We want a table-top SCARA robot, four axes, in our house orange, for customers who assemble, sort and load small parts. They want one arm that bolts into a cell and runs two shifts indoors. Plan on 800 a year, at a middle price.

It has to reach 450 mm and lift over a 200 mm working stroke, with 3 kg rated and 6 kg at most. Working swing is ±125° at the shoulder, ±145° at the elbow and ±360° at the tool. At 3 kg I want 450°/s, 720°/s, 1,120 mm/s of lift and 1,940°/s at the tool, repeating to ±0.02 mm. Keep it under 700 mm high with the tool up, and under 30 kg so two fitters can lift it. Customers' tables have M10 threads on a 121 mm square and two 6 mm dowels 138 mm apart, on the cross line through the middle. It runs from our existing cabinet: 200 V servo amplifiers up to 400 W, plus 24 V and 5 V. Customers need fifteen signal lines and four air lines (two 4 mm, two 6 mm) from the base to the outer arm, and a 6 mm hose or cable must get down to the gripper without dangling outside. If power fails, 6 kg must stay up. If the control runs away at full speed with 6 kg, the arm must stop without breaking. Cables wear out first, so they must be changeable with the robot on its table.

We machine, paint, assemble and test in house. Around us are foundries, moulders, sheet metal and plating shops, toolmakers, heat treaters, grinders and rubber firms, and we buy drives and electrics from the usual catalogues.

**Design reasoning**

**What the arm must survive**

Three cases size the robot.
- **Fast moves.** With both arm joints at full speed and the arm straight, the tool sees 7.85² × 0.205 + 20.4² × 0.245 = 115 m/s².
- **Runaway with 6 kg.** I estimate 82 J at the shoulder (J1), 52 J at the elbow (J2) and 12.5 J at the lift (J3).
- **Power loss.** Shaft and load weigh about 66 N and must not sink.

**Layout**

| Choice | Taken | Loses, and why |
|---|---|---|
| Lift | Only a thin shaft moves, at the arm's tip | Lifting the whole arm: an estimated 12 kg more to raise on every stroke |
| Lift and roll (J4) | One ball screw spline shaft, two driven nuts | Screw beside a spline: a second shaft and a crosshead in the nose |
| J1, J2 reduction | Strain wave units, 50:1 | Planetary: 3 arcmin of play is 0.39 mm at 450 mm |
| J2 motor | On the elbow | In the base with a belt: saves only 0.9 × 0.205² = 0.04 kg m² of about 2.7, and adds belt stretch |
| Arm cables | Conduit over the top, entering on J2's axis | Through the joints: motors and wave generators fill both axes |
| Swing stops | Hidden polyurethane buffers | Solid stops: 82 J in 1 mm averages 82 kN |

The links are 205 and 245 mm. The shaft sets the height. The screw nut ends at 382 mm, disc and bumper reach 402, and 220 mm of travel and a 10 mm collar bring the top to 632.

**Torque and speed, axis by axis**

| Axis | Motor speed at full rate | Rated / peak output |
|---|---|---|
| J1, 400 W | 75 rpm × 50 = 3,750 rpm | 39 / 98 N m, the reducer's ratings |
| J2, 200 W | 120 × 50 = 6,000 rpm | 0.64 × 50 × 0.75 = 24 N m / 56 |
| J3, 200 W | 3,360 × 54/45 = 4,030 rpm | 0.64 × 1.2 × 0.85 × 2π/0.02 = 205, so 200 N / 600 |
| J4, 100 W | 323 × 12 = 3,880 rpm | 0.32 × 12 × 0.9 = 3.46, so 3.4 N m / 10 |

The motors allow 6,000 rpm, so J2 has no speed in reserve. With 6 kg at full stretch J1's inertia is 2 × 82 / 7.85² = 2.7 kg m², and peak torque reaches full speed in about 0.2 s.

**Two nuts on one shaft**

The Ø20 shaft and both nuts are one matched, preloaded unit, so neither nut may leave the shaft. The J4 pulley and the screw nut's bracket sit between the Ø64 nut flanges and cannot pass over them. The pulley is therefore two like halves, parted in tooth grooves and drawn together by two M4 screws. The bracket has a 21 mm slot and slides on from the side; 308° of its nut seat remains. One dowel in a round hole and one in a short slot keep the nuts in line.

J4's peak pulls its 15 mm belt with 10 / 0.0344 = 291 N. That calls for the 3GT tooth form; its 300 N or so leaves only 3 %, so the belt's maker must confirm it or the belt be widened. J3 needs only a 10 mm HTD 3M belt.

Turning one nut alone would move the shaft, so both motors have brakes. J3's holds 1.27 × 1.2 × 2π/0.02 = 479 N. J4's holds 0.39 × 12 = 4.7 N m against the 0.21 N m with which the load would unscrew itself.

**Ending a runaway**

On each reducer a 7075 ring carries a lug that runs in a track of the inner arm and squeezes a buffer at ±127° or ±146°. The buffers take 82 / 14.1 = 5.8 and 52 / 10.6 = 4.9 J/cm³, and are sized for 6. But a motor that pushes on at 98 N m through J1's 15 mm of give adds 98 × 15 / 53 = 28 J, which makes 7.8: J1 needs a larger buffer. Two 5 mm dowels lead the blow past the reducer's screws. The buffers sit in windows under the arm and change from below.

On the shaft, collars meet 6 mm polyurethane washers. The upper washer sits on a 4 mm wear-steel disc. The M10 screws on the two outer lugs are for customers' own range blocks and end no travel.

**Getting lines past the elbow**

The bundle is about 15 mm thick. It leaves the rear panel, climbs a 28.5 mm conduit and enters through a swivel on J2's axis. Below that a 350 mm braided loop takes the twist and skims a lined tray. Stops at ±146° keep the swivel from winding it further. User plate, conduit and rear panel are wired on the bench as one replaceable unit, with three plug pairs into the arm.

**Materials and processes at 800 a year**

| Pieces | Material | Process and what it asks |
|---|---|---|
| Base, inner arm, outer arm frame, nut bracket | A356 | Sand cast, milled; draft, 3 mm fillets, heavy pads chilled or cored |
| Cover | ABS, orange | Injection moulded; 3 mm wall, draft |
| J1 motor flange, conduit hub | 6061-T6 | Turned, milled |
| Stop rings | 7075-T6 | Turned from tube, milled down to the lug |
| Buffers | TPU | Milled from sheet |
| Nut pulleys | 6061-T6 | Cut from toothed bar |
| Posts, wave spacers and retainers | 11SMnPb30 | Turned |
| Tool fitting | 42CrMo4, quenched and tempered | Turned from bar bought in that state, dimples drilled |
| Collars | Stainless 303 | Turned |
| Motor plates, legs, harness brackets | S235 | Laser cut, bent |
| Rear panel, bottom plate | DC01 | Laser cut |
| Cap, user plate | 5052-H32 | Laser cut |
| Dust disc | Wear steel 450 HB | Laser cut |
| Swivel, air block | Acetal, 6061-T6 | Turned and milled; milled |
| Arm board, cell boards | FR4 | Etched, soldered |

Four sets of patterns cost far less than dies at this volume. The cover earns a mould because shaft recess, sleeve and window come in one shot. Motors, reducers, gearhead, shaft unit, belts, drive pulleys and connectors are bought.

**Assembly and service**

1. J1 drive into the base, then reducer, stop ring, inner arm and cap.
2. J2 drive onto the frame, frame onto the arm, buffers from below.
3. Posts, board, then the shaft unit whole, with the screw nut held 200 mm up.
4. Split pulley, J4 belt and drive; bracket from the side; screw nut down; J3 drive and belt.
5. Disc, collars, tool fitting, stand, cover, cable unit, and last the bottom plate.

**Verdicts**

| Target | Result |
|---|---|
| Reach 450, stroke 200 mm | Met: 205 + 245; 220 between bumpers, though the stroke ends below table level (below) |
| ±125°, ±145°, ±360° | Met for each joint alone: stops at ±127° and ±146°, J4 limited by the controller; J1 and J2 cannot both go to the same end (below), which the buyer must be asked about |
| Speeds at 3 kg | Met by gearing for J1, J3 and J4; J2 is exactly at its motor's limit, and its torque there must be checked |
| 3 kg rated, 6 kg at most | 3 kg met: 106 of the spline nut's 144 N m; 6 kg not shown until its speed limit is worked out (below) |
| ±0.02 mm | To be tested |
| Under 700 mm | Met without the gripper's hose: 632; the hose's loop comes on top (below) |
| Under 30 kg | Met on an estimate of 23 kg |
| Table pattern | Met: Ø11 holes on 121 square, 6 mm dowel holes 138 apart |
| Existing cabinet | Met: 200 V motors, 400 W at most; 24 V brakes, 5 V encoders |
| 15 signals, 4 air lines | Met: 15 wires, two 4 mm and two 6 mm tubes to the user plate |
| 6 mm hose to the gripper | Missed: the shaft has an 8 mm clear bore, but the hose reaches the shaft's top in the open; a guide from the user plate must carry it, its loop to be worked out for lift, roll, the conduit's swing and the 700 mm limit |
| 6 kg held without power | Met: both nuts braked |
| Survives a runaway | Missed with 6 kg: J1's buffer and J2's bearing are overloaded, with the shaft down the spline nut too, and the outer arm can strike the conduit (above and below); otherwise to be tested |
| Cables changed in place | Met by layout; time to be tested |
| Orange | Met: painted castings, coloured cover |
| Two shifts a day | To be tested: life of the cable loop and belts; to be worked out: that of reducers and shaft unit |
| Middle price | Not costed |

Trade-offs I accept, except where I name a change:
- At the bottom of the working stroke, 6 kg centred at the fitting's tip gives 6 × 115 × 0.307 = 212 N m, more than the spline nut's 144. The controller must therefore slow J1 and J2 there. 80 % gives 136 N m, which leaves little for the shaft's own mass and for braking; the limit has to be worked out with both. A load hanging lower must go slower still. The rated 3 kg gives 106 N m at full speed.
- The J2 stop puts an estimated 8.5 kN on a bearing rated at about 9 kN, and 7 mm off its rollers, which counts as 8.5 × (1 + 2 × 7 / 53.5) = 10.7 kN. A longer buffer or a larger bearing has to be worked out.
- The loop twists an estimated 110° each way and bears about 117°, too close for two estimates: twist tests must settle its length before release.
- Where J1 and J2 both near the same end, only the controller keeps the outer arm off the conduit. In a runaway that fails, so a buffered post on each side of the conduit must catch the arm's frame first. To clear the inner arm, posts and conduit must stand further behind the base, and the cover's skirt must end above the posts; their strength, their give and the shared swing they take have to be worked out.
- Ten screws under the raised screw nut need a key or an angle head.
- The first castings must be sectioned at their heavy pads.
- At the bottom of the working stroke the tool fitting is 14.5 mm below the robot's sole, so the last of the stroke needs a plinth or an opening in the table, and more by the gripper's length; the buyer has yet to say which.
- A downward runaway with 6 kg presses the two dimples that hold the tool fitting with about 590 MPa. Free-cutting steel yields at about 375 MPa and could let tool and load drop. The fitting is therefore of quenched and tempered 42CrMo4, which yields at 750 MPa in this size, 750 / 590 = 1.27 times the blow, but is slower to machine; the blow depends on how far the upper washer gives, and must still be measured.
- If J2 runs into its stop with 6 kg and the shaft down, the stop's 446 N m on about 0.66 kg m² loads the spline nut with 446 / 0.66 × 0.245 × 6 × 0.307 = 305 N m, twice its 144. Its tracks may dent, so the shaft unit must be checked afterwards. It needs a spline nut rated well above 305 N m, which will cost weight and room in the nose; its size, seat and pulley have to be worked out.

The materials table and the model that follows still show the arm without five changes: the hose's guide, the posts beside the conduit, the stronger spline nut, J1's larger buffer and the relief of J2's bearing. All five hold up its release.

design.py (build123d, millimetres) builds the pieces and their assembly, and ends with product, the parts list, where each made piece names the folder of its shop programs. Its other words: bodies: what moves as one, the first standing still; joins: how the copies of a body hold; joints: a tree, each at 0 in the pose drawn; stops: copies that meet at the end of a range; couples: gears, screws, belts and cables; order: each copy with the way it comes from, and how far; show: about six seconds of the product at work; stands: false if it is held, hung or bolted down; mounted: what a wall, door or bench holds; carries: the load of its use; yearly: how many are made in a year; spec: the ratings, loads, sizes and flows of such a product; drives: what moves each axis; tools: tool points with their payload; unit: two parts of one bought reducer or screw; harnesses: wires and cables with their ends, holds and runs, cut to length; tolerances: datums, sizes and fits that matter, by piece. Part 1 of 4:

FILE: design.py
"""Four-axis SCARA robot: 450 reach, 200 working stroke, 3 kg rated and 6 kg at most."""
import functools
import math
from collections import namedtuple

from build123d import *


# ---- Axes
LINK_1, LINK_2 = 205, 245
STROKE = 220  # from bumper to bumper; programs use the middle 200
J2_X = -LINK_1
J3_X = J2_X - LINK_2
J1_RANGE, J2_RANGE, J4_RANGE = 127, 146, 360  # J1 and J2 up to their buffers; programs use 125 and 145
J2_BACKSTOP = J2_RANGE + 10  # the buffer has given two fifths of its length

# ---- Shop standards
DRAFT, POCKET_DRAFT, CAST_FILLET = 1.2, 2, 3
FIT = 0.03  # comes off each spigot
LEAD_IN = 0.5
PITCH = {2: 0.4, 2.5: 0.45, 3: 0.5, 4: 0.7, 5: 0.8, 6: 1, 10: 1.5}
CLEAR = {2: 2.4, 2.5: 2.9, 3: 3.4, 4: 4.5, 5: 5.5, 6: 6.6}
LOCK_WASHER = {3: (3.1, 6.2, 0.8), 4: (4.1, 7.6, 0.9)}  # DIN 127 B, pressed flat
WASHER = {4: (4.3, 9, 0.8), 5: (5.3, 10, 1)}  # ISO 7089
THREAD = {3: 8, 4: 10, 5: 12, 6: 12, 10: 23}  # depth of blind threads in aluminium
SINK = {4: (8, 4.5), 5: (10, 5.5)}  # counterbores: diameter, depth
CAP_HEAD = {2: (3.8, 1.5), 2.5: (4.5, 2), 3: (5.5, 2.5), 4: (7, 3), 5: (8.5, 4), 6: (10, 5), 10: (16, 8)}  # ISO 4762: head, key
BUTTON_HEAD = {2.5: (4.7, 1.4, 1.5), 3: (5.7, 1.65, 2)}  # ISO 7380: head, height, key
CORD, GROOVE_W, GROOVE_H = 2, 2.7, 1.5  # O-rings and their face grooves
RING_PLAY, RING_GAP = 0.1, 3  # of a snap ring in its groove

# ---- Base
FOOT, FOOT_H, FOOT_R = 153, 17, 11
BOLT_SQUARE, BOLT_HOLE = 121, 11
SEAT_SQUARE, SEAT_D, SEAT_Z = 139, 50, 12.5  # the bolts' seats, spot-faced parallel to the sole
DOWEL_D, DOWEL_Y, DOWEL_DEPTH = 6, 69, 8
COLUMN_R, COLUMN_H, COLUMN_BLEND = 66, 189, 5
COLUMN_WALL, FOOT_BORE = 8, 102
BOX_X, BOX_HALF, BOX_LOW, BOX_BEVEL = 131, 43.5, 8, 7.5
BOX_WALL, BOX_FLOOR, BOX_CEILING = 7, 17, 156
TUNNEL = [(72, 12), (116, 22)]  # x and half width of the cable way between the notches
TUNNEL_TOP = 180
NOTCH_ANGLE, NOTCH_Z, NOTCH_BACK, NOTCH_END = 12.5, 164, 4, 124.5
NOTCH_BLOCK = (88.5, 124, 160, 185, 10)  # from, to, underside, top, proud
NOTCH_RIB = (71, 90, 171.5, 177.5, 9)
LUG_W, LUG_R, LUG_PAST = 22, 9, 10.5
LUG_PAD = (67, 181)  # the flat behind the stop screw: its face, its top
BASE_LUG = (76, 132, 168)  # radius of the stop screw, underside, top
STOP_THREAD = 20
PANEL_T, PANEL_INSET = 3, 0.3
PANEL_SCREWS = [(side * y, z) for y, z in ((27, 13), (38.5, 95), (27, 184)) for side in (-1, 1)]
PANEL_BOSS = (9, 15)  # behind the middle pair
BOTTOM_D, BOTTOM_T, BOTTOM_PCD = 125, 3, 112
BASE_EARTH, SPOT_FACE = (116, -28, 26), (14, 1.5)

# ---- Servo motors and strain wave units, to catalogue sizes
Servo = namedtuple("Servo", "square corner pilot pcd bolt flange shaft reach key stator brake encoder cap")  # cap: the encoder's diameter, if it is round
J1_SERVO = Servo(60, 80, 50, 70, 5, 6, 14, 30, 5, 84, 0, 22, 0)
J2_SERVO = J1_SERVO._replace(stator=58)
J3_SERVO = J2_SERVO._replace(brake=30)
J4_SERVO = Servo(60, 80, 50, 70, 4, 6, 8, 25, 3, 36, 21.5, 20, 44)  # the flat type; its 8 shaft comes with a 3 key, one size over DIN 6885
SPIGOT_H, SHAFT_SHOULDER, END_SHIELD, END_THREAD, SOCKET_BOX = 3, 4, 10, 11, 12.5
MOTOR_PLUGS = {"power": ("Mini-Fit 2x2", (10, 10, 9.5)), "brake": ("Micro-Fit 2x1", (4.4, 7.3, 6.5)), "encoder": ("Micro-Fit 2x4", (13.3, 7.3, 6.5))}
KEY_L, KEY_BACK = 14, 9  # length, and middle behind the shaft's end
Reducer = namedtuple("Reducer", "od pcd pilot pitch flange body length cup output out_pcd out_bolts bore seat_ring out_ring")
J1_GEAR = Reducer(107, 96, 67, 63.5, 20, 86, 46, 32, 65, 54, 16, 20, 71, 40)
J2_GEAR = Reducer(93, 82, 56, 50.8, 17.5, 72, 40, 28, 53, 42, 12, 16, 60, 28)
GEAR_RATIO, GEAR_BOLTS, SPLINE_W = 50, 8, 10  # splines without teeth, wave generators round
MOTOR_GAP = 18  # from the motor's face to the circular spline
WAVE_HUB = (-6, 12.5)
WAVE_WASHER_D, WAVE_WASHER_T, WAVE_SPACER_BORE = 19, 3, 14.5
WAVE_SPACER_L = MOTOR_GAP + WAVE_HUB[0] - SHAFT_SHOULDER
OUTPUT_SINK, OUTPUT_THREAD, UNIT_THREAD, ROLLER_HALF = 2, 10, 8, 3
J1_OUTPUT_Z = 226
J1_GEAR_Z = J1_OUTPUT_Z - J1_GEAR.length
J1_MOTOR_Z = J1_GEAR_Z - MOTOR_GAP
FLANGE_D, FLANGE_T, FLANGE_SPIGOT, FLANGE_PCD, GREASE_BORE = 114, 12, 87, 100, 40
FLANGE_THREAD = 9  # for the motor's screws: their holes end 2.5 short of the reducer's seat
LEDGE_Z = J1_GEAR_Z - FLANGE_T
WELL_D = FLANGE_D + 1
MOTOR_RING = 53

# ---- End stops of J1 and J2: a lug on the reducer's housing runs in a track of the inner arm, and squeezes a buffer against a wedge at each end
# Full speed with 6 kg is 82 J at J1 and 52 J at J2, under 6 J a cm3 of buffer (polyurethane, 60 Shore D). It gives 15 and 9 mm, and the lug takes 11 kN at most.
# The buffers lie in windows of the arm's underside, where they are seen and changed.
Stop = namedtuple("Stop", "gear range lug track length thick slide screw dowel")  # half angle of the lug, width of its track; the buffer, and its way out; lengths of its screw and of the dowels
J1_STOP = Stop(J1_GEAR, J1_RANGE, 13, 16, 37, 18, 21, 25, 50)
J2_STOP = Stop(J2_GEAR, J2_RANGE, 8, 20, 22, 22, 0, 30, 40)
STOP_POCKET, TRACK_END, LUG_GAP = 120, 160, 1
STOP_RING_D, STOP_RING_T, STOP_RING_SEAT, STOP_RING_PLAY = STOP_POCKET - 2 * LUG_GAP, 10, 5, 0.1
BUFFER_NOSE, BUFFER_HEEL, BUFFER_R = (46, 60), 12, (1, 4)  # the nose's radii about the joint; corners of nose and heel
BUFFER_ROOM, WINDOW_R, WINDOW_LAP = 2, 6, 4
STOP_DOWEL = 5  # two of them take the blow past the reducer's screws
ZERO_PIN, ZERO_AT, ZERO_DEPTH = 4, 48, 4  # at zero, a gauge pin goes through the arm into a notch of the lug

# ---- Inner arm
ARM_LOW, ARM_PARTING, ARM_EDGE, ARM_TOP, ARM_BOSS = 190, 196, 230, 241, 251
ARM_R, ARM_HALF, ARM_BLEND, ARM_BEVEL = 66.8, 60.8, 70, 46
ARM_LUG, ARM_PAD = (78, ARM_PARTING, 231), 68.5
TRACK = (83, 100, 231)  # groove for the stop dog: radii, floor
TAB_ANGLE, TAB_W, TAB_TOP, TAB_R = 17.5, 13, 250.5, 5
TAB_RIB = (9, 246, 2.5)  # from each tab to the elbow's boss: width, top, edge radius
J2_RECESS = (58, 201)
ARM_POCKET, ARM_CEILING = [(-121, 3.5), (-85, 3.5), (-85, 14), (-104, 30), (-104, 53), (-140, 53), (-140, 40), (-121, 22)], 222
CAP_D, CAP_T, CAP_SINK, CAP_PCD, CAP_CLOCK = 101, 2.5, 2, 30, 45
CAP_Z = ARM_TOP - CAP_SINK

# ---- Cover
COVER_LOW, ROOF, COVER_WALL, COVER_EDGE = 253, 486, 3, 5
COVER_ROWS = [(COVER_LOW, -525, -121, 83), (373, -511, -126, 78.5), (493, -474, -137, 69.5)]  # height, nose, tail, half width
COVER_PLAN = [(0.017, 0.3), (0.062, 0.57), (0.122, 0.745), (0.19, 0.84), (0.31, 0.92), (0.47, 0.975), (0.66, 1), (0.82, 0.965), (0.9, 0.86), (0.96, 0.61), (0.99, 0.33)]  # shares of length and half width
ROOF_LINE = [(-530, 414), (-497, 417), (-465, 423), (-435, 436.5), (-405, 454.5), (-375, 473), (-351, 482.5), (-327, ROOF)]
CROWN_X = -100  # the roof line is turned about an upright here, which crowns the slope
RECESS_D, RECESS_Z, THROAT_D, THROAT_Z, RECESS_PCD, RECESS_EDGE = 84, 411, 51, 396.5, 71, 1.5
WINDOW = (-311, -177, 26.5, 5)  # under the user plate: from, to, half width, corner
SKIRT_PAD, SKIRT_PAD_X, SKIRT_PAD_Z = (12, 4), (-400, -200), 275  # sponge pads, squeezed by 30 % between frame and skirt

# ---- Outer arm frame
FRAME_LOW = 252
FRAME_FLOOR, FRAME_RIM, FRAME_WALL, FRAME_GAP, FRAME_DRAFT = 258, 282, 6, 2, 3
FRAME_ARCS = (0.05, 0.09, 0.11, 0.16, 0.37, 0.42, 0.48)  # where the rim's arcs meet, as shares of its length
DECK = FRAME_LOW + MOTOR_GAP
J2_OUTPUT_Z = FRAME_LOW - J2_GEAR.length
J2_BOSS_D, NUT_BOSS_D, PAD_D, SMALL_PAD_D, SPINE_Y = 100, 72, 17, 15, -13
KEELS = [(-500, -380, 36, 250.5), (-386, -320, 45, 249)]  # from, to, half width, underside
DOG_Z, DOG_R = 246, (82, 110)
TOOLING = [(-450, 58, 60), (-320, 68, 72)]  # pairs of M6 holes for the user's valves: x, y, and y where their bosses end in the rim
TOOLING_Z = 250
TOOLING_BOSS = (7, 6)  # half length, and reach inward: it stays 3 clear of the J3 motor
TOOLING_HOLES = [(x, side * y) for x, y, _ in TOOLING for side in (-1, 1)]
FRAME_EARTH = (-244, 37)

# ---- Ball screw spline
SHAFT_D, SHAFT_BORE, SHAFT_LOW, SHAFT_TOP = 20, 14, 227, 632
LEAD = 20
TRACK_R, TRACK_DEPTH, SPLINE_DEPTH = 1.4, 0.9, 0.6
SPLINE_ANGLES = (90, 210, 330)
COLLAR_D, COLLAR_H, COLLAR_SCREWS = 40, 10, (-25, 25)
COLLAR_Z = (247, SHAFT_TOP - COLLAR_H)
SNAP_RING, SNAP_SEAT, COLLAR_SCREW_Z = (19.2, 23.2, 1.2), (23.4, 4), 3.5  # a plain snap ring SW 20, hooped by the collar's counterbore
SNAP_Z = (COLLAR_Z[0] + SNAP_SEAT[1], SHAFT_TOP - SNAP_SEAT[1] + SNAP_RING[2])  # the rings' upper faces
BUMPER = (21, 36, 6)  # as wide as the spline nut's end
NUT_BODY, NUT_FLANGE, NUT_FLANGE_T, NUT_PCD, NUT_RING, NUT_NOSE, NUT_CLOCK = 48, 64, 6, 56, 21, 17, 15
ToothForm = namedtuple("ToothForm", "name back tooth groove")  # a belt's back; its tooth: radius, height; its pulleys' groove: radius, depth, tip radius
HTD_3M = ToothForm("HTD 3M", 0.8, (0.93, 1.2), (0.95, 1.28, 0.3))
GT_3 = ToothForm("3GT", 0.9, (0.85, 1.14), (0.87, 1.17, 0.25))  # the high-torque form; its tip and flanks are one arc
Nut = namedtuple("Nut", "z length seat pcd teeth belt width form")
SPLINE_NUT = Nut(305, 59, 36, 30, 72, 15, 17, GT_3)
SCREW_NUT = Nut(365, 45, 39.5, 31, 54, 10, 13, HTD_3M)
NUT_RUN_UP = 10 * LEAD  # the screw nut stands so much higher on the shaft while the unit is fitted
TOOL_D, TOOL_BAND, TOOL_NECK, TOOL_L, TOOL_BORE = 24, 7.5, (15, 12, 21.5), 31.5, 8  # the neck: diameter, from and to under the shaft's end
TOOL_RIBS, TOOL_RIB, TOOL_RIB_R, TOOL_GROOVE, TOOL_DOME = 3, 1.6, 0.7, (21, 1.1), 18
TOOL_SPIGOT, TOOL_RING, TOOL_RING_GROOVE, TOOL_RING_Z = 20, (11, 1.5), (11.6, 2), 16
TOOL_SCREW, TOOL_SCREWS, TOOL_SCREW_Z, TOOL_DIMPLE, CONE_POINT = (4, 4), (30, 150), 7, 1.3, 31  # ISO 4027, between the shaft's grooves
SHAFT_RELIEF = (14.6, 5)  # takes the O-ring past the tapped holes

# ---- Belt drives
BELT_PITCH, BELT_LAND = 3, 0.38  # of HTD 3M and 3GT alike
PULLEY_SEAT, PULLEY_BORE, PULLEY_SINK = 5, 20.8, 7.5
SPLIT_RIM, SPLIT_LUG_T, SPLIT_LUG_H, SPLIT_SCREW_Y = (64, 42), 10, 14.5, 26.5  # the lugs that join the J4 pulley's halves are what is left of this rim
SPLIT_SCREW_Z = SPLINE_NUT.width + 10.5  # a driver's nose clears the pulley's face
Drive = namedtuple("Drive", "teeth belt_teeth y post posts_x posts_y half_plate bore hub key")
J3_DRIVE = Drive(45, 140, 29, 100, 42, (-20, 20), (-30, 32), 14, 26, 5)
J4_DRIVE = Drive(30, 130, -32, 70, 35, (12, -22), (-30, 24), 10, 20, 3)
PLATE_T, PLATE_PAST, PLATE_SLIDE, SLOT_W, TAB_GAP, TAB_DROP, TAB_HALF, JACK_DROP, JACK_L = 5, 10, 2, 5, 21, 20, 8, 13, 25
POST_AF, POST_STUD, POST_THREAD, POST_NECK = 12, 10, 10, 4.6
HUB_H, HUB_SCREW_AT = 7, 3
GEARHEAD_D, GEARHEAD_L, GEARHEAD_PILOT, GEARHEAD_PCD, GEARHEAD_REACH, GEARHEAD_RATIO = 40, 52, 26, 34, 26, 5
GEARHEAD_ADAPTER, GEARHEAD_FLANGE, SUN_HUB, CARRIER = (54, 20), 7, 18, (28, -20, -10)
BRACKET_R, BRACKET_WALL, BRACKET_TOP, BRACKET_FOOT, BRACKET_OPEN = 47, 6, 12, 12, 10
BRACKET_EARS, BRACKET_EAR_AT, EAR_W, WEB_PAST = (90, 145, 215, 270), 52, 13, 9
BRACKET_SLOT, BRACKET_SLOT_AT = SHAFT_D + 1, NUT_CLOCK + 30  # passes the shaft, midway between two of the nut's screws
EAR_SEAT = (14, 2.5)  # milled down the wall and into each ear, for the screw's head
BRACKET_DOWEL, DOWEL_PCD, DOWEL_SUNK, DOWEL_PRESS = (4, 12), 90, 7, 0.02  # ISO 2338, pressed into the frame
DOWEL_SLOT = (BRACKET_DOWEL[0] + 0.6, BRACKET_DOWEL[0] + FIT)  # length and width of the bracket's second hole, which points at the first
DISC_D, DISC_T, DISC_BORE = 81, 4, 22
STANDOFF_AF, STANDOFF_STUD, LOWER_STANDOFF = 5.5, 6, 27
DISC_STUD = 8  # the cover standoffs' lower stud, which passes through the dust disc
DISC_Z = SCREW_NUT.z + LOWER_STANDOFF
UPPER_STANDOFF = RECESS_Z - COVER_WALL - DISC_Z - DISC_T

# ---- User plate, stand and conduit
USER_PLATE, USER_T, USER_CORNER = (-320, -168, 37), 3, 2
USER_TOP = ROOF + USER_T
STUD_X, STUD_Y = (-315.5, -246, -172.5), 32.5
SPACER = (3.2, 6, COVER_WALL)
SOCKET_AT, BLOCK_AT, LAMP_AT, BUTTON_AT = (-266, -13), (-295, -13), (-267, 15), (-293, 15)
SOCKET_FLANGE, SOCKET_HOLES, SOCKET_D, SOCKET_T, SOCKET_H, SOCKET_BACK, USER_WIRES = 27, 21, 14.5, 1.5, 12, 8, 15
BLOCK, PORT_STEP, BLOCK_SCREWS = (28, 21, 3), 10, 23.5
BLOCK_BOSS, BLOCK_CUT, PORT_THREAD, FITTING_L = (18, 5, 3), 18.5, 3.5, 15
LAMP_THREAD, BUTTON_THREAD, LAMP_BACK = 16, 12, 16
LAMP_BEZEL, LAMP_LENS = [(11.5, 0), (11.5, 4.5), (10.5, 5.5), (8.5, 6)], (14, 1.5, 4.5)
BUTTON_BEZEL, BUTTON_DOME, BUTTON_DIMPLE = [(8.5, 0), (8.5, 4.5), (7.5, 5.5), (5.5, 6), (5.5, 6.5)], 4.5, (5, 1.2)
HUB_PROFILE = [(32, 0), (32, 5.5), (25, 12), (24, 12), (24, 22.5)]
HUB_PCD, HUB_THROAT, HUB_THREAD = 51, 39, 7
SWIVEL_BEARING = (30, 42, 7)  # 6806
SWIVEL_D, SWIVEL_T, SWIVEL_GAP = 48, 4, 0.5
SWIVEL_TOP = USER_TOP + HUB_PROFILE[-1][1] + SWIVEL_GAP + SWIVEL_T
SWIVEL_NECK = HUB_THROAT - 2 * SWIVEL_GAP
ELBOW_SCREW, ELBOW_SCREWS, ELBOW_SCREW_Z = (3, 3), (135, 225), -6  # set screws in the swivel's neck, tightened to 0.12 N m, lock the elbow's thread
CIRCLIP, SWIVEL_TAIL, THREAD_RELIEF = (28.8, 33.4, 1.5), 11, 2  # groove for a plain snap ring SW 30
TAIL_BORE, TAIL_D, TAIL_L, TAIL_R = 22, 24.4, 5.3, 1  # the tail is milled down to this sleeve but for a lug
SWIVEL_LUG, FINGER_GAP = (180 - J2_RANGE) / 2, 0.5  # half angle of that lug, and of the hanger's finger that stops it
CONDUIT_D, CONDUIT_BORE = 28.5, 21
ELBOW_THREAD, ELBOW_STUB, ELBOW_BORE = 32, 8, 24  # M32 x 1.5
ELBOW_RISE, ELBOW_R, ELBOW_FLANGE = 45, 32, (42.5, 6)
GLAND = [(34, 12), (40, 28), (38, 35), (40, 38)]  # diameter, up to
ELBOW_Z = 156
SHEET_T, BEND_R, CUT_PLAY, COUNTERSINK = 3, 3, 0.2, 6.8
THIN_T, THIN_R = 2, 2  # the sheet of the harness's brackets
LEG_Y, LEG_FOOT, LEG_LIP, LEG_X, LEG_KNEE, LEG_NOSE = 58, 42, 28, (-235, -190), 440, (-321, 470)
LEG_FINGER, LEG_PAD = (-167, 46), (-181, 59)  # the lip's reach to the rear stud, and the frame's pad: rear end, outer edge
LEG_SCREWS, KEY_HOLE = [(x, 48) for x in (-226, -199)], 8  # a key reaches them through the lip
LEG_MIDDLE = sum(LEG_X) / 2
GUIDE_Z, GUIDE_W, GUIDE_TAB, GUIDE_SCREW = 353, 34, 16, (10, 10)
TRAY, LINER_T = (-55, 9, -50, 36), 0.5  # from and to in x and in y, about J2's axis
FENCE_X, FENCE_W, FENCE_H, FENCE_TIES, FENCE_TIE_Z = -73, 40, 32, (-23, -37), 372  # the fence's face is given from J2's axis
TIE_SLOT, TIE_PAST = (3, 8, 7), 13  # a pair of slots: width, length, half their distance; the sheet round them
HANGER_X, HANGER_END, HANGER_HALF, HANGER_WAIST, HANGER_TIE_Z, HANGER_LIP = -253, -218, 23, (TIE_PAST, 464, 476), 414, 9
HANGER_TOP = ROOF - SPACER[2]
PLUG_SHELF, PLUG_SHELF_Z, PLUG_SHELF_TOP, PLUG_SHELF_BOLTS = (-311, -261, 14), 430, 476, [(-296, 470), (-276, 470)]  # from, to, inner edge
PAIRS = {"power": ("Mini-Fit 2x5", (-286, 24), (24, 11)), "encoder": ("Micro-Fit 2x5", (-298, 42), (17, 8)), "control": ("Micro-Fit 2x4", (-273, 42), (14, 8))}  # panel-mount housings and their cut-outs
SHELF_Z, SHELF_TIE_X, SHELF_LOW, SHELF_BOLTS = 134, 92, 114, [(-7, 120), (7, 120)]
BOARD_AT, BOARD, BOARD_HOLES, BOARD_LIFT = (-272, -33), (46, 62, 1.6), [(-19, -26), (19, -26), (-16, 26), (19, 26)], 12
BOARD_HOLE = 3.2
ENCODER_SUPPLY = ["+5V", "GND", "VBAT", "GND"]
BOARD_PLUGS = {  # use, JST family, place on the board, nets by pin
    "J1": ("encoder trunk", "PH", (9, -8), [*ENCODER_SUPPLY[:2], "E2+", "E2-", "E3+", "E3-", "E4+", "E4-", "SCREEN"]),
    "J2": ("J2 encoder", "PH", (11, -18), [*ENCODER_SUPPLY, "E2+", "E2-", "SCREEN"]),
    "J3": ("J3 encoder", "PH", (-13, 5), [*ENCODER_SUPPLY, "E3+", "E3-", "SCREEN"]),
    "J4": ("J4 encoder", "PH", (-13, -8), [*ENCODER_SUPPLY, "E4+", "E4-", "SCREEN"]),
    "J5": ("24 V trunk", "XH", (10, 4), ["+24V", "0V", "BRAKE-", "LAMP"]),
    "J6": ("J3 brake", "XH", (-2, 18), ["BRAKE+", "BRAKE-"]),
    "J7": ("lamp and button", "PH", (9, 17), ["LAMP", "0V", "BRAKE-", "0V"]),
    "J8": ("cell board", "PH", (-10, -18), ENCODER_SUPPLY[2:]),
    "J9": ("J4 brake", "XH", (-11, 18), ["BRAKE+", "BRAKE-"]),
}
BOARD_Z = DECK + BOARD_LIFT
CELL, CELL_AT, BASE_CELL_AT = (14.5, 25), (LEG_MIDDLE, 450), (26, 32)  # ER14250, upright on the right leg under the window, and on the rear panel
CELL_BOARD, CELL_BOARD_PITCH, CELL_BOARD_AT, BASE_BOARD_AT, CELL_SPACER = (32, 22, 1.6), 24, (-252, 463), (17, 64), (3.2, 6, 5)
CELL_PLUGS = {"J1": ("cell", "PH", (-4, 7.5), ["CELL1", "GND"]), "J2": ("next cell", "PH", (4, 7.5), ["CELL2", "GND"]), "J3": ("encoders", "XH", (0, -6), ENCODER_SUPPLY[2:])}
CLIP_BORE, CLIP_T, CLIP_W, CLIP_REACH = 14, 1.2, 10, 14

# ---- Rear panel: y and z of its fittings
POWER_AT, SIGNAL_AT = (-16, 44), (22, 86)
POWER_FLANGE, POWER_HOLES, POWER_D, POWER_NUT = (30, 46), (20, 38), 19, (10, 20, 24)
POWER_PINS, PIN_D, PIN_L, EARTH_LEAD = [(12, 10), (4.4, 3)], 1, 7, 2  # circles and counts, 2.7 between pins; the last is the earth
SUPPLY_AT, SUPPLY_THREAD, SUPPLY_HEX, SUPPLY_H, SUPPLY_PINS = (0, 103), 8, (10, 2), 8, (3.4, 4)  # M8 plug for the 24 V circuit
SIGNAL_BODY, SIGNAL_PINS = (15, 9), 17
DSUB_AT, DSUB_HOLES, DSUB_CUT = (-10, 86), 33.3, (27, 11)  # DA-15
SCREWLOCK_AF, SCREWLOCK_H, SCREWLOCK_THREAD = 4.75, 4.8, (2.85, 0.635, 4)  # female screwlock of a D-sub; its 4-40 UNC thread: diameter, pitch, depth
DSUB_PINS = [(2.74 * (k - (count - 1) / 2), y) for count, y in ((8, 1.42), (7, -1.42)) for k in range(count)]
BULKHEADS = [(-28, 141, 4), (28, 141, 4), (-28, 114, 6), (28, 114, 6)]  # y, z, tube
BULKHEAD_THREAD, SIGNAL_THREAD = 10, 12
PANEL_X = BOX_X + PANEL_T

UP = (Align.CENTER, Align.CENTER, Align.MIN)
DOWN = (Align.CENTER, Align.CENTER, Align.MAX)
FLIP = Rot(180, 0, 0)


# ---- Helpers
def lean(length, angle=DRAFT):
    return length * math.tan(math.radians(angle))


def polar(radius, angle, centre=(0, 0)):
    return centre[0] + radius * math.cos(math.radians(angle)), centre[1] + radius * math.sin(math.radians(angle))


def bolt_circle(pcd, count, start=0, centre=(0, 0)):
    return [polar(pcd / 2, start + 360 * k / count, centre) for k in range(count)]


def corners(width, height, centre=(0, 0)):
    return [(centre[0] + i * width / 2, centre[1] + j * height / 2) for i, j in ((1, 1), (-1, 1), (-1, -1), (1, -1))]


def level(z):
    return Plane.XY.offset(z)


def outline(points, plane=Plane.XY, radius=0):
    """A closed sketch through the points, its corners rounded."""
    with BuildSketch(plane, mode=Mode.PRIVATE) as sketch:
        area = sum(a[0] * b[1] - a[1] * b[0] for a, b in zip(points, points[1:] + points[:1]))
        Polygon(*(points if area > 0 else points[::-1]), align=None)
        if radius:
            fillet(sketch.vertices(), radius)
    return sketch.sketch


def patch(x0, x1, y0, y1, plane=Plane.XY, radius=0):
    return outline([(x0, y0), (x1, y0), (x1, y1), (x0, y1)], plane, radius)


def half_section(points):
    """The sketch of a turned shape: (radius, z) round its half section."""
    return outline(points, Plane.XZ)


def turned(points):
    with BuildPart(mode=Mode.PRIVATE) as body:
        revolve(half_section(points), Axis.Z)
    return body.part


def tube(outer, bore, z0, z1):
    return turned([(bore / 2, z0), (outer / 2, z0), (outer / 2, z1), (bore / 2, z1)])


def drill_depth(d, thread):
    return thread + 3 * PITCH[d]


@functools.cache
def tapped(d, thread):
    """A blind tapped hole, down from z = 0, with its tap drill's run-on and point."""
    r, deep = (d - PITCH[d]) / 2, drill_depth(d, thread)
    return turned([(0, 0), (d / 2, 0), (d / 2, -thread), (r, -thread), (r, -deep), (0, -deep - lean(r, 20))])


def reamed(d, depth):
    """A blind reamed hole, down from z = 0, with its drill's run-on and point."""
    r = round(d - 0.2, 1) / 2
    return turned([(0, 0), (d / 2, 0), (d / 2, -depth), (r, -depth), (r, -depth - 1), (0, -depth - 1 - lean(r, 20))])


def seat(d, depth):
    """A bored seat, down from z = 0, with its lead-in."""
    return turned([(0, 0), (d / 2 + LEAD_IN, 0), (d / 2, -LEAD_IN), (d / 2, -depth), (0, -depth)])


def ring_groove(bore):
    """The face groove of an O-ring, down from z = 0."""
    return tube(bore + CORD + GROOVE_W, bore + CORD - GROOVE_W, -GROOVE_H, 0)


def at(points, z, turn=Rot()):
    return [Pos(x, y, z) * turn for x, y in points]


def radial(angle):
    """A turn that points z outward at this angle."""
    return Rot(0, 0, angle) * Rot(0, 90, 0)


def facing_rear(points, x):
    """Places on a wall across x, given by y and z: their own z points to the rear, their own y up."""
    return [Plane.YZ.offset(x).location * Pos(p[0], p[1]) for p in points]


def bent_section(points, plane, t=SHEET_T, radius=BEND_R):
    """The section of a bent sheet whose middle runs through the points."""
    with BuildSketch(plane, mode=Mode.PRIVATE) as sketch:
        with BuildLine():
            FilletPolyline(*points, radius=radius + t / 2)
        trace(line_width=t)
    return sketch.sketch


def pitch_radius(teeth):
    return teeth * BELT_PITCH / (2 * math.pi)


def stop_shelf(stop):
    """Where a stop's track begins, beyond its ring; from the circular spline's face."""
    return stop.gear.flange + STOP_RING_T + LUG_GAP


def stop_middle(stop):
    """The diameter inside a stop's track."""
    return STOP_POCKET - 2 * stop.track


def track_plan(stop, z):
    with BuildSketch(level(z), mode=Mode.PRIVATE) as track:
        with BuildLine(mode=Mode.PRIVATE):
            middle = CenterArc((0, 0), (STOP_POCKET - stop.track) / 2, -TRACK_END, 2 * TRACK_END)
        SlotArc(middle, stop.track)
    return track.sketch


def flank_angle(stop):
    """Where the lug's flank meets its buffer."""
    return stop.range + stop.lug


def past_flank(stop, radius, ahead):
    return polar(ahead, flank_angle(stop) + 90, polar(radius, flank_angle(stop)))


def buffer_bolt(stop):
    return BUFFER_NOSE[1] + BUFFER_HEEL / 2, stop.length - BUFFER_HEEL / 2


def buffer_bolts(stop):
    x, y = past_flank(stop, *buffer_bolt(stop))
    return [(x, y), (x, -y)]


def window_plan(stop):
    """The two windows of a stop; they meet at the tip of the wedge, on -x."""
    flank, outer = math.radians(180 - flank_angle(stop)), BUFFER_NOSE[1] + stop.slide + BUFFER_ROOM
    inner = (stop_middle(stop) / 2 - WINDOW_LAP + BUFFER_ROOM * math.sin(flank)) / math.cos(flank)
    side = [past_flank(stop, *point) for point in ((inner, -BUFFER_ROOM), (outer, -BUFFER_ROOM), (outer + BUFFER_HEEL, stop.length - BUFFER_HEEL), (outer + BUFFER_HEEL, stop.length))]
    with BuildSketch(mode=Mode.PRIVATE) as plan:
        add(outline([*side, (-stop.length / math.sin(flank), 0), *[(x, -y) for x, y in side[::-1]]]))
        fillet([v for v in plan.vertices() if abs(v.Y) > 1], WINDOW_R)
        fillet([v for v in plan.vertices() if abs(v.Y) < 1], 1)
    return plan.sketch


def dowel_sunk(stop):
    """How far a stop's dowels reach past the circular spline's face."""
    return stop.dowel - stop.gear.flange - STOP_RING_T


def centre_distance(drive, nut):
    big, small, length = pitch_radius(nut.teeth), pitch_radius(drive.teeth), drive.belt_teeth * BELT_PITCH
    free = length - math.pi * (big + small)
    return (free + math.sqrt(free ** 2 - 8 * (big - small) ** 2)) / 4


def belt_angle(drive, nut):
    return math.degrees(math.asin(drive.y / centre_distance(drive, nut)))


def hub_screws(nut):
    """The height of a drive pulley's set screws over the middle of its teeth."""
    return nut.belt / 2 + 1.5 + HUB_SCREW_AT


def post_points(drive, centre=(0, 0)):
    return [(centre[0] + side * drive.posts_x, centre[1] + y) for side in (-1, 1) for y in drive.posts_y]


ELBOW_AXIS, SHAFT_AXIS = (J2_X, 0), (J3_X, 0)
J3_MOTOR_AT = polar(centre_distance(J3_DRIVE, SCREW_NUT), belt_angle(J3_DRIVE, SCREW_NUT), SHAFT_AXIS)
J4_MOTOR_AT = polar(centre_distance(J4_DRIVE, SPLINE_NUT), belt_angle(J4_DRIVE, SPLINE_NUT), SHAFT_AXIS)
J3_POSTS, J4_POSTS = post_points(J3_DRIVE, J3_MOTOR_AT), post_points(J4_DRIVE, J4_MOTOR_AT)
FLANGE_BOLTS = [polar(FLANGE_PCD / 2, end + side) for end in (0, 180) for side in (-45, 0, 45)]
J1_DOWELS, J2_DOWELS = bolt_circle(J1_GEAR.pcd, 2, 90), bolt_circle(J2_GEAR.pcd, 2, 90, ELBOW_AXIS)
STOP_CEILINGS = {J1_STOP: Pos(0, 0, J1_GEAR_Z + stop_shelf(J1_STOP) + J1_STOP.thick), J2_STOP: Pos(J2_X, 0, FRAME_LOW - stop_shelf(J2_STOP)) * Rot(0, 0, 180)}  # of the windows
J1_GEAR_BOLTS = bolt_circle(J1_GEAR.pcd, GEAR_BOLTS, 22.5)
J2_GEAR_BOLTS = bolt_circle(J2_GEAR.pcd, GEAR_BOLTS, 22.5, ELBOW_AXIS)
J1_MOTOR_BOLTS = bolt_circle(J1_SERVO.pcd, 4, 45)
J2_MOTOR_BOLTS = bolt_circle(J2_SERVO.pcd, 4, 45, ELBOW_AXIS)
J1_OUTPUT_BOLTS = bolt_circle(J1_GEAR.out_pcd, J1_GEAR.out_bolts)
J2_OUTPUT_BOLTS = bolt_circle(J2_GEAR.out_pcd, J2_GEAR.out_bolts, 0, ELBOW_AXIS)
BOTTOM_BOLTS = bolt_circle(BOTTOM_PCD, 4, 45)
CAP_STUDS = bolt_circle(CAP_PCD, 3, CAP_CLOCK)
BRACKET_BOLTS = [polar(BRACKET_EAR_AT, a, SHAFT_AXIS) for a in BRACKET_EARS]
BRACKET_DOWELS = bolt_circle(DOWEL_PCD, 2, 90, SHAFT_AXIS)
NUT_BOLTS = bolt_circle(NUT_PCD, 6, NUT_CLOCK, SHAFT_AXIS)
RECESS_STUDS = bolt_circle(RECESS_PCD, 4, 0, SHAFT_AXIS)
PLATE_STUDS = [(x, side * STUD_Y) for side in (1, -1) for x in STUD_X]
LEG_BOLTS = [(x, side * y) for side in (1, -1) for x, y in LEG_SCREWS]
BOARD_BOLTS = [(BOARD_AT[0] + x, BOARD_AT[1] + y) for x, y in BOARD_HOLES]
HUB_BOLTS = bolt_circle(HUB_PCD, 4, 45, ELBOW_AXIS)
PLATE_EARTH = polar(HUB_PCD / 2, 180, ELBOW_AXIS)
HUB_HOLES = [(x - J2_X, y) for x, y in (*HUB_BOLTS, PLATE_EARTH)]
HANGER_BOLTS = HUB_BOLTS[1:3]
HANGER_HOLES = [*HANGER_BOLTS, PLATE_EARTH]
SOCKET_BOLTS = corners(SOCKET_HOLES, SOCKET_HOLES, SOCKET_AT)
BLOCK_BOLTS = bolt_circle(BLOCK_SCREWS, 2, 0, BLOCK_AT)
AIR_PORTS = corners(PORT_STEP, PORT_STEP, BLOCK_AT)
POWER_BOLTS = corners(*POWER_HOLES, POWER_AT)
POWER_CONTACTS = [point for circle in POWER_PINS for point in bolt_circle(*circle)]
DSUB_BOLTS = bolt_circle(DSUB_HOLES, 2, 0, DSUB_AT)
GUIDE_BOLTS = [(LEG_MIDDLE + side * GUIDE_SCREW[0], GUIDE_Z - GUIDE_SCREW[1]) for side in (-1, 1)]
CLIP_BOLT, BASE_CLIP_BOLT = (CELL_AT[0] - CLIP_REACH, CELL_AT[1]), (BASE_CELL_AT[0] - CLIP_REACH, BASE_CELL_AT[1])
CELL_BOARD_HOLES, CELL_BOARD_BOLTS, BASE_BOARD_BOLTS = [bolt_circle(CELL_BOARD_PITCH, 2, 0, centre) for centre in ((0, 0), CELL_BOARD_AT, BASE_BOARD_AT)]
PANEL_THREADS = [*POWER_BOLTS, *DSUB_BOLTS, *SHELF_BOLTS, BASE_CLIP_BOLT, *BASE_BOARD_BOLTS]
PANEL_HOLES = [(CLEAR[3], PANEL_SCREWS), (ELBOW_THREAD + 0.5, [(0, ELBOW_Z)]), (POWER_D + 0.5, [POWER_AT]), (SIGNAL_THREAD + 0.3, [SIGNAL_AT]), (SUPPLY_THREAD + 0.3, [SUPPLY_AT]),
               (BULKHEAD_THREAD + 0.3, [b[:2] for b in BULKHEADS])]
USER_HOLES = [(CLEAR[3], [*PLATE_STUDS, *HUB_BOLTS, PLATE_EARTH]), (HUB_THROAT, [ELBOW_AXIS]), (SOCKET_D + 0.5, [SOCKET_AT]), (LAMP_THREAD + 0.3, [LAMP_AT]), (BUTTON_THREAD + 0.3, [BUTTON_AT])]


# ---- Castings and cover
def box_outline(inset=0):
    """The connector box seen from the rear, (y, z), drafted from the parting at y = 0."""
    half, low, top, drop = BOX_HALF - inset, BOX_LOW + inset, COLUMN_H - inset, lean(BOX_HALF - BOX_BEVEL)
    side = [(half - BOX_BEVEL, low + drop), (half, low + drop + BOX_BEVEL), (half, top - BOX_BEVEL), (half - BOX_BEVEL, top)]
    return [(0, low), *side, *[(-y, z) for y, z in side[::-1]]]


def ridge(half, low, top):
    """A section across the base's parting, (y, z), drafted to both sides."""
    return [(0, low), (half, low + lean(half)), (half, top - lean(half)), (0, top), (-half, top - lean(half)), (-half, low + lean(half))]


def base_foot():
    half, far = FOOT / 2, FOOT
    with BuildPart(mode=Mode.PRIVATE) as foot:
        with BuildSketch() as plan:
            Polygon(*[(x, y) for y, x in ridge(half, -half, half)][::-1], align=None)
            fillet([v for v in plan.vertices() if abs(v.Y) > 1], FOOT_R)
        extrude(amount=FOOT_H)
        extrude(outline(ridge(far, -FOOT_H, FOOT_H), Plane.YZ), far, both=True, mode=Mode.INTERSECT)
    return foot.part

def notch_back():
    return Plane(origin=(*polar(NOTCH_BACK, NOTCH_ANGLE + 90), 0), x_dir=(*polar(-1, NOTCH_ANGLE), 0), z_dir=(*polar(1, NOTCH_ANGLE + 90), 0))


def base_box():
    back = notch_back()
    with BuildPart(mode=Mode.PRIVATE) as notch:
        extrude(outline([(0, 0), (NOTCH_END - lean(BOX_HALF), 0), (NOTCH_END + lean(BOX_HALF), 2 * BOX_HALF), (0, 2 * BOX_HALF)], level(BOX_CEILING)), COLUMN_H)
        split(bisect_by=back)
        extrude(outline(ridge(FOOT, 0, NOTCH_Z), Plane.YZ), FOOT, mode=Mode.SUBTRACT)
        for start, end, low, top, proud in (NOTCH_BLOCK, NOTCH_RIB):
            shear = lean(proud, NOTCH_ANGLE + POCKET_DRAFT)
            slope = lean(proud, POCKET_DRAFT)
            loft([patch(-end, -start, low, top, back), patch(-end, -start - shear, low + slope, top - slope, back.offset(proud))], ruled=True, mode=Mode.SUBTRACT)
        mirror(about=Plane.XZ)
    with BuildPart(mode=Mode.PRIVATE) as box:
        extrude(outline(box_outline(), Plane.YZ), BOX_X)
        with BuildSketch(level(FOOT_H - 2)) as blend:
            Circle(COLUMN_R)
            Rectangle(COLUMN_R + COLUMN_BLEND, 2 * BOX_HALF, align=(Align.MIN, Align.CENTER))
            fillet([v for v in blend.vertices() if 0 < v.X < COLUMN_R - 1], 2 * COLUMN_BLEND)
        extrude(amount=NOTCH_Z - FOOT_H + 2)
        add(notch.part, mode=Mode.SUBTRACT)
    return box.part


def lug_plan(x, z):
    return patch(x - LUG_PAST, x + 2 * LUG_PAST, -LUG_W / 2, LUG_W / 2, level(z), LUG_R)


@functools.cache
def base_skin():
    """The base as its pattern forms it, drawn along y."""
    (radius, low, top), (pad_face, pad_top) = BASE_LUG, LUG_PAD
    with BuildPart(mode=Mode.PRIVATE) as lug:
        with BuildSketch(level(low)) as plan:
            Polygon(*[(x, y) for y, x in ridge(LUG_W / 2, -radius - LUG_PAST, 0)][::-1], align=None)
            fillet([v for v in plan.vertices() if abs(v.Y) > 1], LUG_R)
        extrude(amount=top - low)
        extrude(outline([(x, y) for y, x in ridge(LUG_W / 2, -pad_face, 0)], level(top)), pad_top - top)
        extrude(outline(ridge(LUG_W, low, pad_top), Plane.YZ), -FOOT, mode=Mode.INTERSECT)
    with BuildPart(mode=Mode.PRIVATE) as skin:
        with BuildSketch(Plane.XZ):
            with BuildLine():
                toe, heel = (COLUMN_R + COLUMN_BLEND, FOOT_H - 1.6), (COLUMN_R, FOOT_H + COLUMN_BLEND + 1)
                Polyline(heel, (COLUMN_R, COLUMN_H), (0, COLUMN_H), (0, toe[1]), toe)
                TangentArc(heel, toe, tangent=(0, -1))
            make_face()
        revolve(axis=Axis.Z)
        add(base_foot())
        add(base_box())
        add(lug.part)
    return skin.part


def block_hollows():
    """The core reaches into the block of each notch, and leaves it the box's wall."""
    start, end, _, top, proud = NOTCH_BLOCK
    floor, depth = notch_back().offset(proud - BOX_WALL), proud + BOX_WALL
    rear, low, ceiling = BOX_WALL - end, BOX_CEILING - BOX_WALL, top - BOX_WALL
    front = -start - BOX_WALL - lean(proud, NOTCH_ANGLE + POCKET_DRAFT)
    with BuildPart(mode=Mode.PRIVATE) as hollows:
        loft([patch(rear, front + lean(d, NOTCH_ANGLE + POCKET_DRAFT), low, ceiling + lean(d, POCKET_DRAFT), floor.offset(-d)) for d in (0, depth)], ruled=True)
        fillet(hollows.edges(), CAST_FILLET)
        mirror(about=Plane.XZ)
    return hollows.part


@functools.cache
def base_room():
    """What the core leaves hollow in column and box."""
    inner, half = COLUMN_R - COLUMN_WALL, BOX_HALF - BOX_WALL
    way = [*TUNNEL, (BOX_X, TUNNEL[-1][1])]
    x, y, z = BASE_EARTH
    with BuildPart(mode=Mode.PRIVATE) as room:
        revolve(half_section([(0, 0), (FOOT_BORE / 2, 0), (FOOT_BORE / 2, FOOT_H - 3), (inner, FOOT_H + 4), (inner, BOX_CEILING - 3), (inner - 3, BOX_CEILING), (0, BOX_CEILING)]), Axis.Z)
        extrude(patch(-half, half, BOX_FLOOR, BOX_CEILING, Plane.YZ, 4), BOX_X)
        extrude(outline(way + [(u, -v) for u, v in way[::-1]], level(BOX_CEILING)), TUNNEL_TOP - BOX_CEILING)
        add(block_hollows())
        extrude(patch(y - 14, y + 6, z - 14, z + 6, Plane.YZ.offset(x + SPOT_FACE[1]), 5), -18, mode=Mode.SUBTRACT)  # earth boss
        with Locations(facing_rear(PANEL_SCREWS[2:4], BOX_X)):
            Cylinder(PANEL_BOSS[0] / 2, PANEL_BOSS[1], align=DOWN, mode=Mode.SUBTRACT)
    return room.part


def make_base():
    with BuildPart() as base:
        add(base_skin())
        add(base_room(), mode=Mode.SUBTRACT)
        with Locations((0, 0, COLUMN_H)):  # well and seat of the motor flange
            add(seat(WELL_D, COLUMN_H - LEDGE_Z), mode=Mode.SUBTRACT)
        with Locations((0, 0, LEDGE_Z)):
            add(seat(FLANGE_SPIGOT, LEDGE_Z - BOX_CEILING), mode=Mode.SUBTRACT)
        with Locations(at(FLANGE_BOLTS, LEDGE_Z)):
            Cylinder(5 / 2, LEDGE_Z - BOX_CEILING, align=DOWN, mode=Mode.SUBTRACT)
        with Locations(at(J1_DOWELS, LEDGE_Z)):  # through, so that they can be driven out
            Cylinder((STOP_DOWEL - DOWEL_PRESS) / 2, LEDGE_Z - BOX_CEILING, align=DOWN, mode=Mode.SUBTRACT)
        with Locations((-BASE_LUG[0], 0, BASE_LUG[2])):
            add(tapped(10, THREAD[10]), mode=Mode.SUBTRACT)
        with GridLocations(BOLT_SQUARE, BOLT_SQUARE, 2, 2):
            Cylinder(BOLT_HOLE / 2, FOOT_H, align=UP, mode=Mode.SUBTRACT)
        with Locations(at(corners(SEAT_SQUARE, SEAT_SQUARE), SEAT_Z)):
            Cylinder(SEAT_D / 2, FOOT_H - SEAT_Z, align=UP, mode=Mode.SUBTRACT)
        with Locations(at([(0, DOWEL_Y), (0, -DOWEL_Y)], 0, FLIP)):
            add(reamed(DOWEL_D, DOWEL_DEPTH), mode=Mode.SUBTRACT)
        Cylinder(BOTTOM_D / 2 + 0.5, BOTTOM_T + 0.5, align=UP, mode=Mode.SUBTRACT)
        with Locations(at(BOTTOM_BOLTS, BOTTOM_T + 0.5, FLIP) + facing_rear(PANEL_SCREWS, BOX_X)):
            add(tapped(3, THREAD[3]), mode=Mode.SUBTRACT)
        with Locations(facing_rear([BASE_EARTH[1:]], BASE_EARTH[0])):
            Cylinder(SPOT_FACE[0] / 2, SPOT_FACE[1], align=UP, mode=Mode.SUBTRACT)
            add(tapped(4, THREAD[4]), mode=Mode.SUBTRACT)
    return base.part


def arm_plan(z, inset=0):
    with BuildSketch(level(z), mode=Mode.PRIVATE) as plan:
        with Locations((0, 0), ELBOW_AXIS):
            Circle(ARM_R - inset)
        Rectangle(LINK_1, 2 * (ARM_HALF - inset), align=(Align.MAX, Align.CENTER))
        fillet([v for v in plan.vertices() if abs(v.Y) > 1], ARM_BLEND + inset)
    return plan.sketch


def stop_tab():
    (inner, outer, floor), (rib_w, rib_top, rib_r) = TRACK, TAB_RIB
    with BuildPart(mode=Mode.PRIVATE) as tab:
        extrude(patch(ARM_R - 4, inner, -rib_w / 2, rib_w / 2, level(ARM_TOP - 1)), rib_top - ARM_TOP + 1, taper=POCKET_DRAFT)
        fillet(tab.edges().group_by(Axis.Z)[-1].filter_by(Axis.X), rib_r)
        extrude(patch(inner - 3, outer + 1, -TAB_W / 2, TAB_W / 2, level(floor - 1)), TAB_TOP - floor + 1, taper=DRAFT)
        fillet(tab.edges().group_by(Axis.Z)[-1].sort_by(Axis.X)[-1], TAB_R)
    return tab.part


@functools.cache
def arm_skin():
    """The inner arm as its pattern forms it, drawn along z."""
    inset, (inner, outer, floor) = lean(ARM_EDGE - ARM_PARTING), TRACK
    flare = lean(ARM_BOSS - floor, POCKET_DRAFT)
    with BuildPart(mode=Mode.PRIVATE) as above:  # the air over the bevelled back, up to the elbow's boss
        extrude(patch(J2_X, FOOT, -FOOT, FOOT, level(ARM_EDGE - 1)), FOOT)
        loft([arm_plan(z, inset + lean(z - ARM_EDGE, ARM_BEVEL)) for z in (ARM_EDGE - 2, ARM_TOP)], ruled=True, mode=Mode.SUBTRACT)
        with Locations((J2_X, 0, ARM_PARTING + 1)):
            Cone(ARM_R, ARM_R - lean(FOOT), FOOT, align=UP, mode=Mode.SUBTRACT)
    with BuildPart(mode=Mode.PRIVATE) as skin:
        extrude(arm_plan(ARM_PARTING), ARM_BOSS - ARM_PARTING, taper=DRAFT)
        extrude(arm_plan(ARM_PARTING), ARM_LOW - ARM_PARTING, taper=DRAFT)
        add(above.part, mode=Mode.SUBTRACT)
        extrude(lug_plan(J2_X - ARM_LUG[0], ARM_LUG[1]), ARM_LUG[2] - ARM_LUG[1], taper=DRAFT)
        extrude(patch(J2_X - ARM_PAD, J2_X, 1 - LUG_W / 2, LUG_W / 2 - 1, level(ARM_LUG[2])), ARM_TOP - ARM_LUG[2], taper=DRAFT)
        groove = Plane(origin=(J2_X, 0, 0), x_dir=(0, -1, 0), z_dir=(-1, 0, 0))
        revolve(outline([(inner, floor), (outer, floor), (outer + flare, ARM_BOSS), (inner - flare, ARM_BOSS)], groove), Axis((J2_X, 0, 0), (0, 0, 1)), 180, mode=Mode.SUBTRACT)
        with Locations([Pos(J2_X, 0) * Rot(0, 0, side * TAB_ANGLE) for side in (-1, 1)]):
            add(stop_tab())
    return skin.part


def arm_pockets():
    """The two pockets under the inner arm, with a rib between them."""
    with BuildPart(mode=Mode.PRIVATE) as pockets:
        extrude(outline(ARM_POCKET, level(ARM_LOW - 5), 5), ARM_CEILING - ARM_LOW + 5, taper=POCKET_DRAFT)
        fillet(pockets.edges().group_by(Axis.Z)[-1], CAST_FILLET)
        mirror(about=Plane.XZ)
    return pockets.part


def reducer_pocket(stop):
    """The room for a reducer, its stop ring and the ring's lug."""
    with BuildPart(mode=Mode.PRIVATE) as pocket:
        Cylinder(STOP_POCKET / 2, stop_shelf(stop), align=UP)
        Cylinder(stop_middle(stop) / 2, stop.gear.length - OUTPUT_SINK, align=UP)
        extrude(track_plan(stop, stop_shelf(stop)), stop.thick, dir=(0, 0, 1))
        with Locations((ZERO_AT, 0)):
            Cylinder(ZERO_PIN / 2, FRAME_LOW - ARM_LOW, align=UP)
    return pocket.part


def make_inner_arm():
    with BuildPart() as arm:
        add(arm_skin())
        add(arm_pockets(), mode=Mode.SUBTRACT)
        add([J1_UNIT * reducer_pocket(J1_STOP), J2_UNIT * reducer_pocket(J2_STOP)], mode=Mode.SUBTRACT)
        for stop, ceiling in STOP_CEILINGS.items():
            extrude(ceiling * window_plan(stop), ARM_LOW - ceiling.position.Z, mode=Mode.SUBTRACT)
            add([ceiling * place * tapped(5, stop.screw - stop.thick) for place in at(buffer_bolts(stop), 0, FLIP)], mode=Mode.SUBTRACT)
        add(tube(CAP_D + 1, 0, CAP_Z, ARM_TOP), mode=Mode.SUBTRACT)
        with Locations(ELBOW_AXIS):
            add(tube(J2_RECESS[0], 0, ARM_LOW - 1, J2_RECESS[1]), mode=Mode.SUBTRACT)
        for gear, place in ((J1_GEAR, Pos(0, 0, J1_OUTPUT_Z - OUTPUT_SINK) * FLIP), (J2_GEAR, Pos(J2_X, 0, J2_OUTPUT_Z + OUTPUT_SINK))):
            with Locations(place):  # seats of the reducers' outputs
                add(seat(gear.output, OUTPUT_SINK), mode=Mode.SUBTRACT)
            with Locations(place * Pos(0, 0, -OUTPUT_SINK)):
                add(ring_groove(gear.out_ring), mode=Mode.SUBTRACT)
        with Locations(at(J1_OUTPUT_BOLTS, CAP_Z)):
            CounterBoreHole(CLEAR[4] / 2, SINK[4][0] / 2, SINK[4][1])
        with Locations(at(J2_OUTPUT_BOLTS, J2_OUTPUT_Z)):
            Hole(CLEAR[4] / 2)
        with Locations(at(CAP_STUDS, CAP_Z)):
            add(tapped(3, THREAD[3]), mode=Mode.SUBTRACT)
        with Locations((J2_X - ARM_LUG[0], 0, ARM_LUG[2])):
            add(tapped(10, THREAD[10]), mode=Mode.SUBTRACT)
    return arm.part


def make_shoulder_cap():
    with BuildPart() as cap:
        Cylinder(CAP_D / 2, CAP_T, align=UP)
        with Locations(at(CAP_STUDS, CAP_T)):
            Hole(CLEAR[3] / 2)
    return cap.part


def cover_plan(row, inset=0, z=None):
    """The cover's egg-shaped outline in one of its rows."""
    height, nose, tail, half = row
    nose, tail, half = nose + inset, tail - inset, half - inset
    side = [(nose + along * (tail - nose), across * half) for along, across in COVER_PLAN]
    points = [(tail, 0), *side[::-1], (nose, 0), *[(x, -y) for x, y in side]]
    shares = [(1, 0), *COVER_PLAN[::-1], (0, 0), *COVER_PLAN, (1, 0)]
    steps = [math.hypot(5 * (b[0] - a[0]), b[1] - a[1]) for a, b in zip(shares, shares[1:])]
    rim = Edge.make_spline([Vector(x, y, height if z is None else z) for x, y in points], periodic=True, parameters=[sum(steps[:k]) for k in range(len(shares))])
    return Face(Wire([rim]))


@functools.cache
def cover_body(inset=0):
    """The cover as a solid; with the wall as inset, the room in it."""
    with BuildPart(mode=Mode.PRIVATE) as body:
        loft([cover_plan(row, inset) for row in COVER_ROWS])
        with BuildSketch(Plane.XZ):
            with BuildLine():
                slope = Spline(*ROOF_LINE, tangents=((1, 0.07), (1, 0)), mode=Mode.PRIVATE)
                points = [slope @ (k / 10) + (slope % (k / 10)).rotate(Axis.Z, -90) * inset for k in range(11)]
                Spline(*points, tangents=(slope % 0, slope % 1))
                Polyline(points[-1], (CROWN_X, ROOF - inset), (CROWN_X, SHAFT_TOP), (points[0].X, SHAFT_TOP), points[0])
            make_face()
        revolve(axis=Axis((CROWN_X, 0, 0), (0, 0, 1)), mode=Mode.SUBTRACT)
        wall = body.faces().sort_by(SortBy.AREA)[-1]
        fillet([e for e in wall.edges() if e.bounding_box().min.Z > THROAT_Z], COVER_EDGE - inset)
        r, floor = RECESS_D / 2 + inset, RECESS_Z - inset
        with Locations(SHAFT_AXIS):
            add(turned([(0, floor), (r, floor), (r + lean(ROOF - floor), ROOF), (0, ROOF)]), mode=Mode.SUBTRACT)
        fillet([e for e in body.faces().filter_by(GeomType.CONE).sort_by(SortBy.AREA)[-1].edges() if e.geom_type != GeomType.LINE], RECESS_EDGE)
    return body.part


def cover_throat():
    """The sleeve that hangs from the recess round the shaft."""
    r, top = THROAT_D / 2 + COVER_WALL - 0.5, RECESS_Z - 1
    return turned([(0, THROAT_Z), (r - lean(top - THROAT_Z), THROAT_Z), (r, top), (0, top)]).moved(Pos(*SHAFT_AXIS))


def cover_openings():
    """Throat, holes for studs and spacers, and the roof window, which the user plate laps all round."""
    start, end, half, corner = WINDOW
    with BuildPart(mode=Mode.PRIVATE) as openings:
        with Locations((*SHAFT_AXIS, THROAT_Z)):
            Cone(THROAT_D / 2 - lean(RECESS_Z - THROAT_Z), THROAT_D / 2, RECESS_Z - THROAT_Z, align=UP)
        slope = lean(COVER_WALL, 3)
        loft([patch(start + slope, end - slope, slope - half, half - slope, level(ROOF - COVER_WALL), corner), patch(start, end, -half, half, level(ROOF), corner)], ruled=True)
        for d, places in ((CLEAR[3], at(RECESS_STUDS, RECESS_Z)), (SPACER[1], at(PLATE_STUDS, ROOF))):
            with Locations(places):
                Cone(d / 2 + 0.2, d / 2 + 0.3, COVER_WALL, align=DOWN)
    return openings.part


def make_cover():
    with BuildPart() as cover:
        add(cover_body())
        add(cover_body(COVER_WALL), mode=Mode.SUBTRACT)
        add(cover_throat())
        add(cover_openings(), mode=Mode.SUBTRACT)
    return cover.part


def make_conduit_hub():
    _, od, width = SWIVEL_BEARING
    top = HUB_PROFILE[-1][1]
    with BuildPart() as hub:
        revolve(half_section([*HUB_PROFILE, (HUB_THROAT / 2, top), (HUB_THROAT / 2, 0)]), Axis.Z)
        with Locations(FLIP):  # bearing seat
            add(seat(od, 2 * width), mode=Mode.SUBTRACT)
        with Locations(at(HUB_HOLES, 0, FLIP)):
            add(tapped(3, HUB_THREAD), mode=Mode.SUBTRACT)
    return hub.part


def make_conduit_elbow():
    """90 degree polyamide conduit fitting with its gland; the thread points down, the gland along +x."""
    straight = ELBOW_RISE - ELBOW_R
    with BuildPart() as elbow:
        add(tube(ELBOW_THREAD, ELBOW_BORE, -ELBOW_STUB, 0))
        add(tube(ELBOW_FLANGE[0], ELBOW_BORE, 0, ELBOW_FLANGE[1]))
        add(tube(CONDUIT_D, ELBOW_BORE, 0, straight))
        with BuildSketch(level(straight)):
            Circle(CONDUIT_D / 2)
            Circle(ELBOW_BORE / 2, mode=Mode.SUBTRACT)
        revolve(axis=Axis((ELBOW_R, 0, straight), (0, 1, 0)), revolution_arc=90)
        with Locations(Pos(ELBOW_R, 0, ELBOW_RISE) * Rot(0, 90, 0)):
            for (d, end), (_, start) in zip(GLAND, [(0, 0), *GLAND]):
                add(tube(d, CONDUIT_D + 0.5 if start else ELBOW_BORE, start, end))
    return elbow.part


def dog_plan(z):
    """The stop dog under the frame: its flanks meet the inner arm's tabs only if J2's buffer is overrun."""
    flank, clear = J2_BACKSTOP + TAB_ANGLE, TAB_W / 2 - lean(FRAME_LOW - TRACK[2] + 1)
    side = [polar(clear, flank + 90, polar(r, flank, ELBOW_AXIS)) for r in DOG_R]
    return outline(side + [(x, -y) for x, y in side[::-1]], level(z), 2)


def frame_plan(inset, z):
    """The frame's outline: a chain of tangent arcs inside the cover's lower edge."""
    rim = cover_plan(COVER_ROWS[0], inset, 0).outer_wire()
    with BuildSketch(level(z), mode=Mode.PRIVATE) as plan:
        with BuildLine():
            here, way = rim @ 0, (0, 1)
            for share in FRAME_ARCS:
                arc = TangentArc(here, rim @ share, tangent=way)
                here, way = arc @ 1, arc % 1
            mirror(about=Plane.XZ)
            TangentArc(here, (here.X, -here.Y), tangent=way)
        make_face()
    return plan.sketch


def on_floor(plan, top, draft=POCKET_DRAFT):
    """A boss or rib of this plan that stands on the frame's floor, with its draft and foot fillet."""
    foot = FRAME_FLOOR - 0.2
    with BuildPart(mode=Mode.PRIVATE) as boss:
        extrude(patch(-4 * FOOT, FOOT, -FOOT, FOOT, level(foot)), -1)
        extrude(Pos(0, 0, foot) * plan, top - foot, taper=draft)
        fillet(boss.faces().filter_by(Axis.Z).sort_by(Axis.Z)[1].inner_wires()[0].edges(), CAST_FILLET)
        split(bisect_by=level(foot + 0.1))
    return boss.part


def nut_boss_plan():
    """The spline nut's boss, with a lobe under each ear of the bracket."""
    with BuildSketch(mode=Mode.PRIVATE) as star:
        with Locations(SHAFT_AXIS):
            Circle(NUT_BOSS_D / 2)
        for angle in BRACKET_EARS:
            with Locations(polar(BRACKET_EAR_AT / 2, angle, SHAFT_AXIS)):
                SlotCenterToCenter(BRACKET_EAR_AT, EAR_W + 2, rotation=angle)
        fillet([v for v in star.vertices() if math.dist((v.X, v.Y), SHAFT_AXIS) < NUT_BOSS_D / 2 + 1 and abs(v.Y) > 1], 4)
    return star.sketch
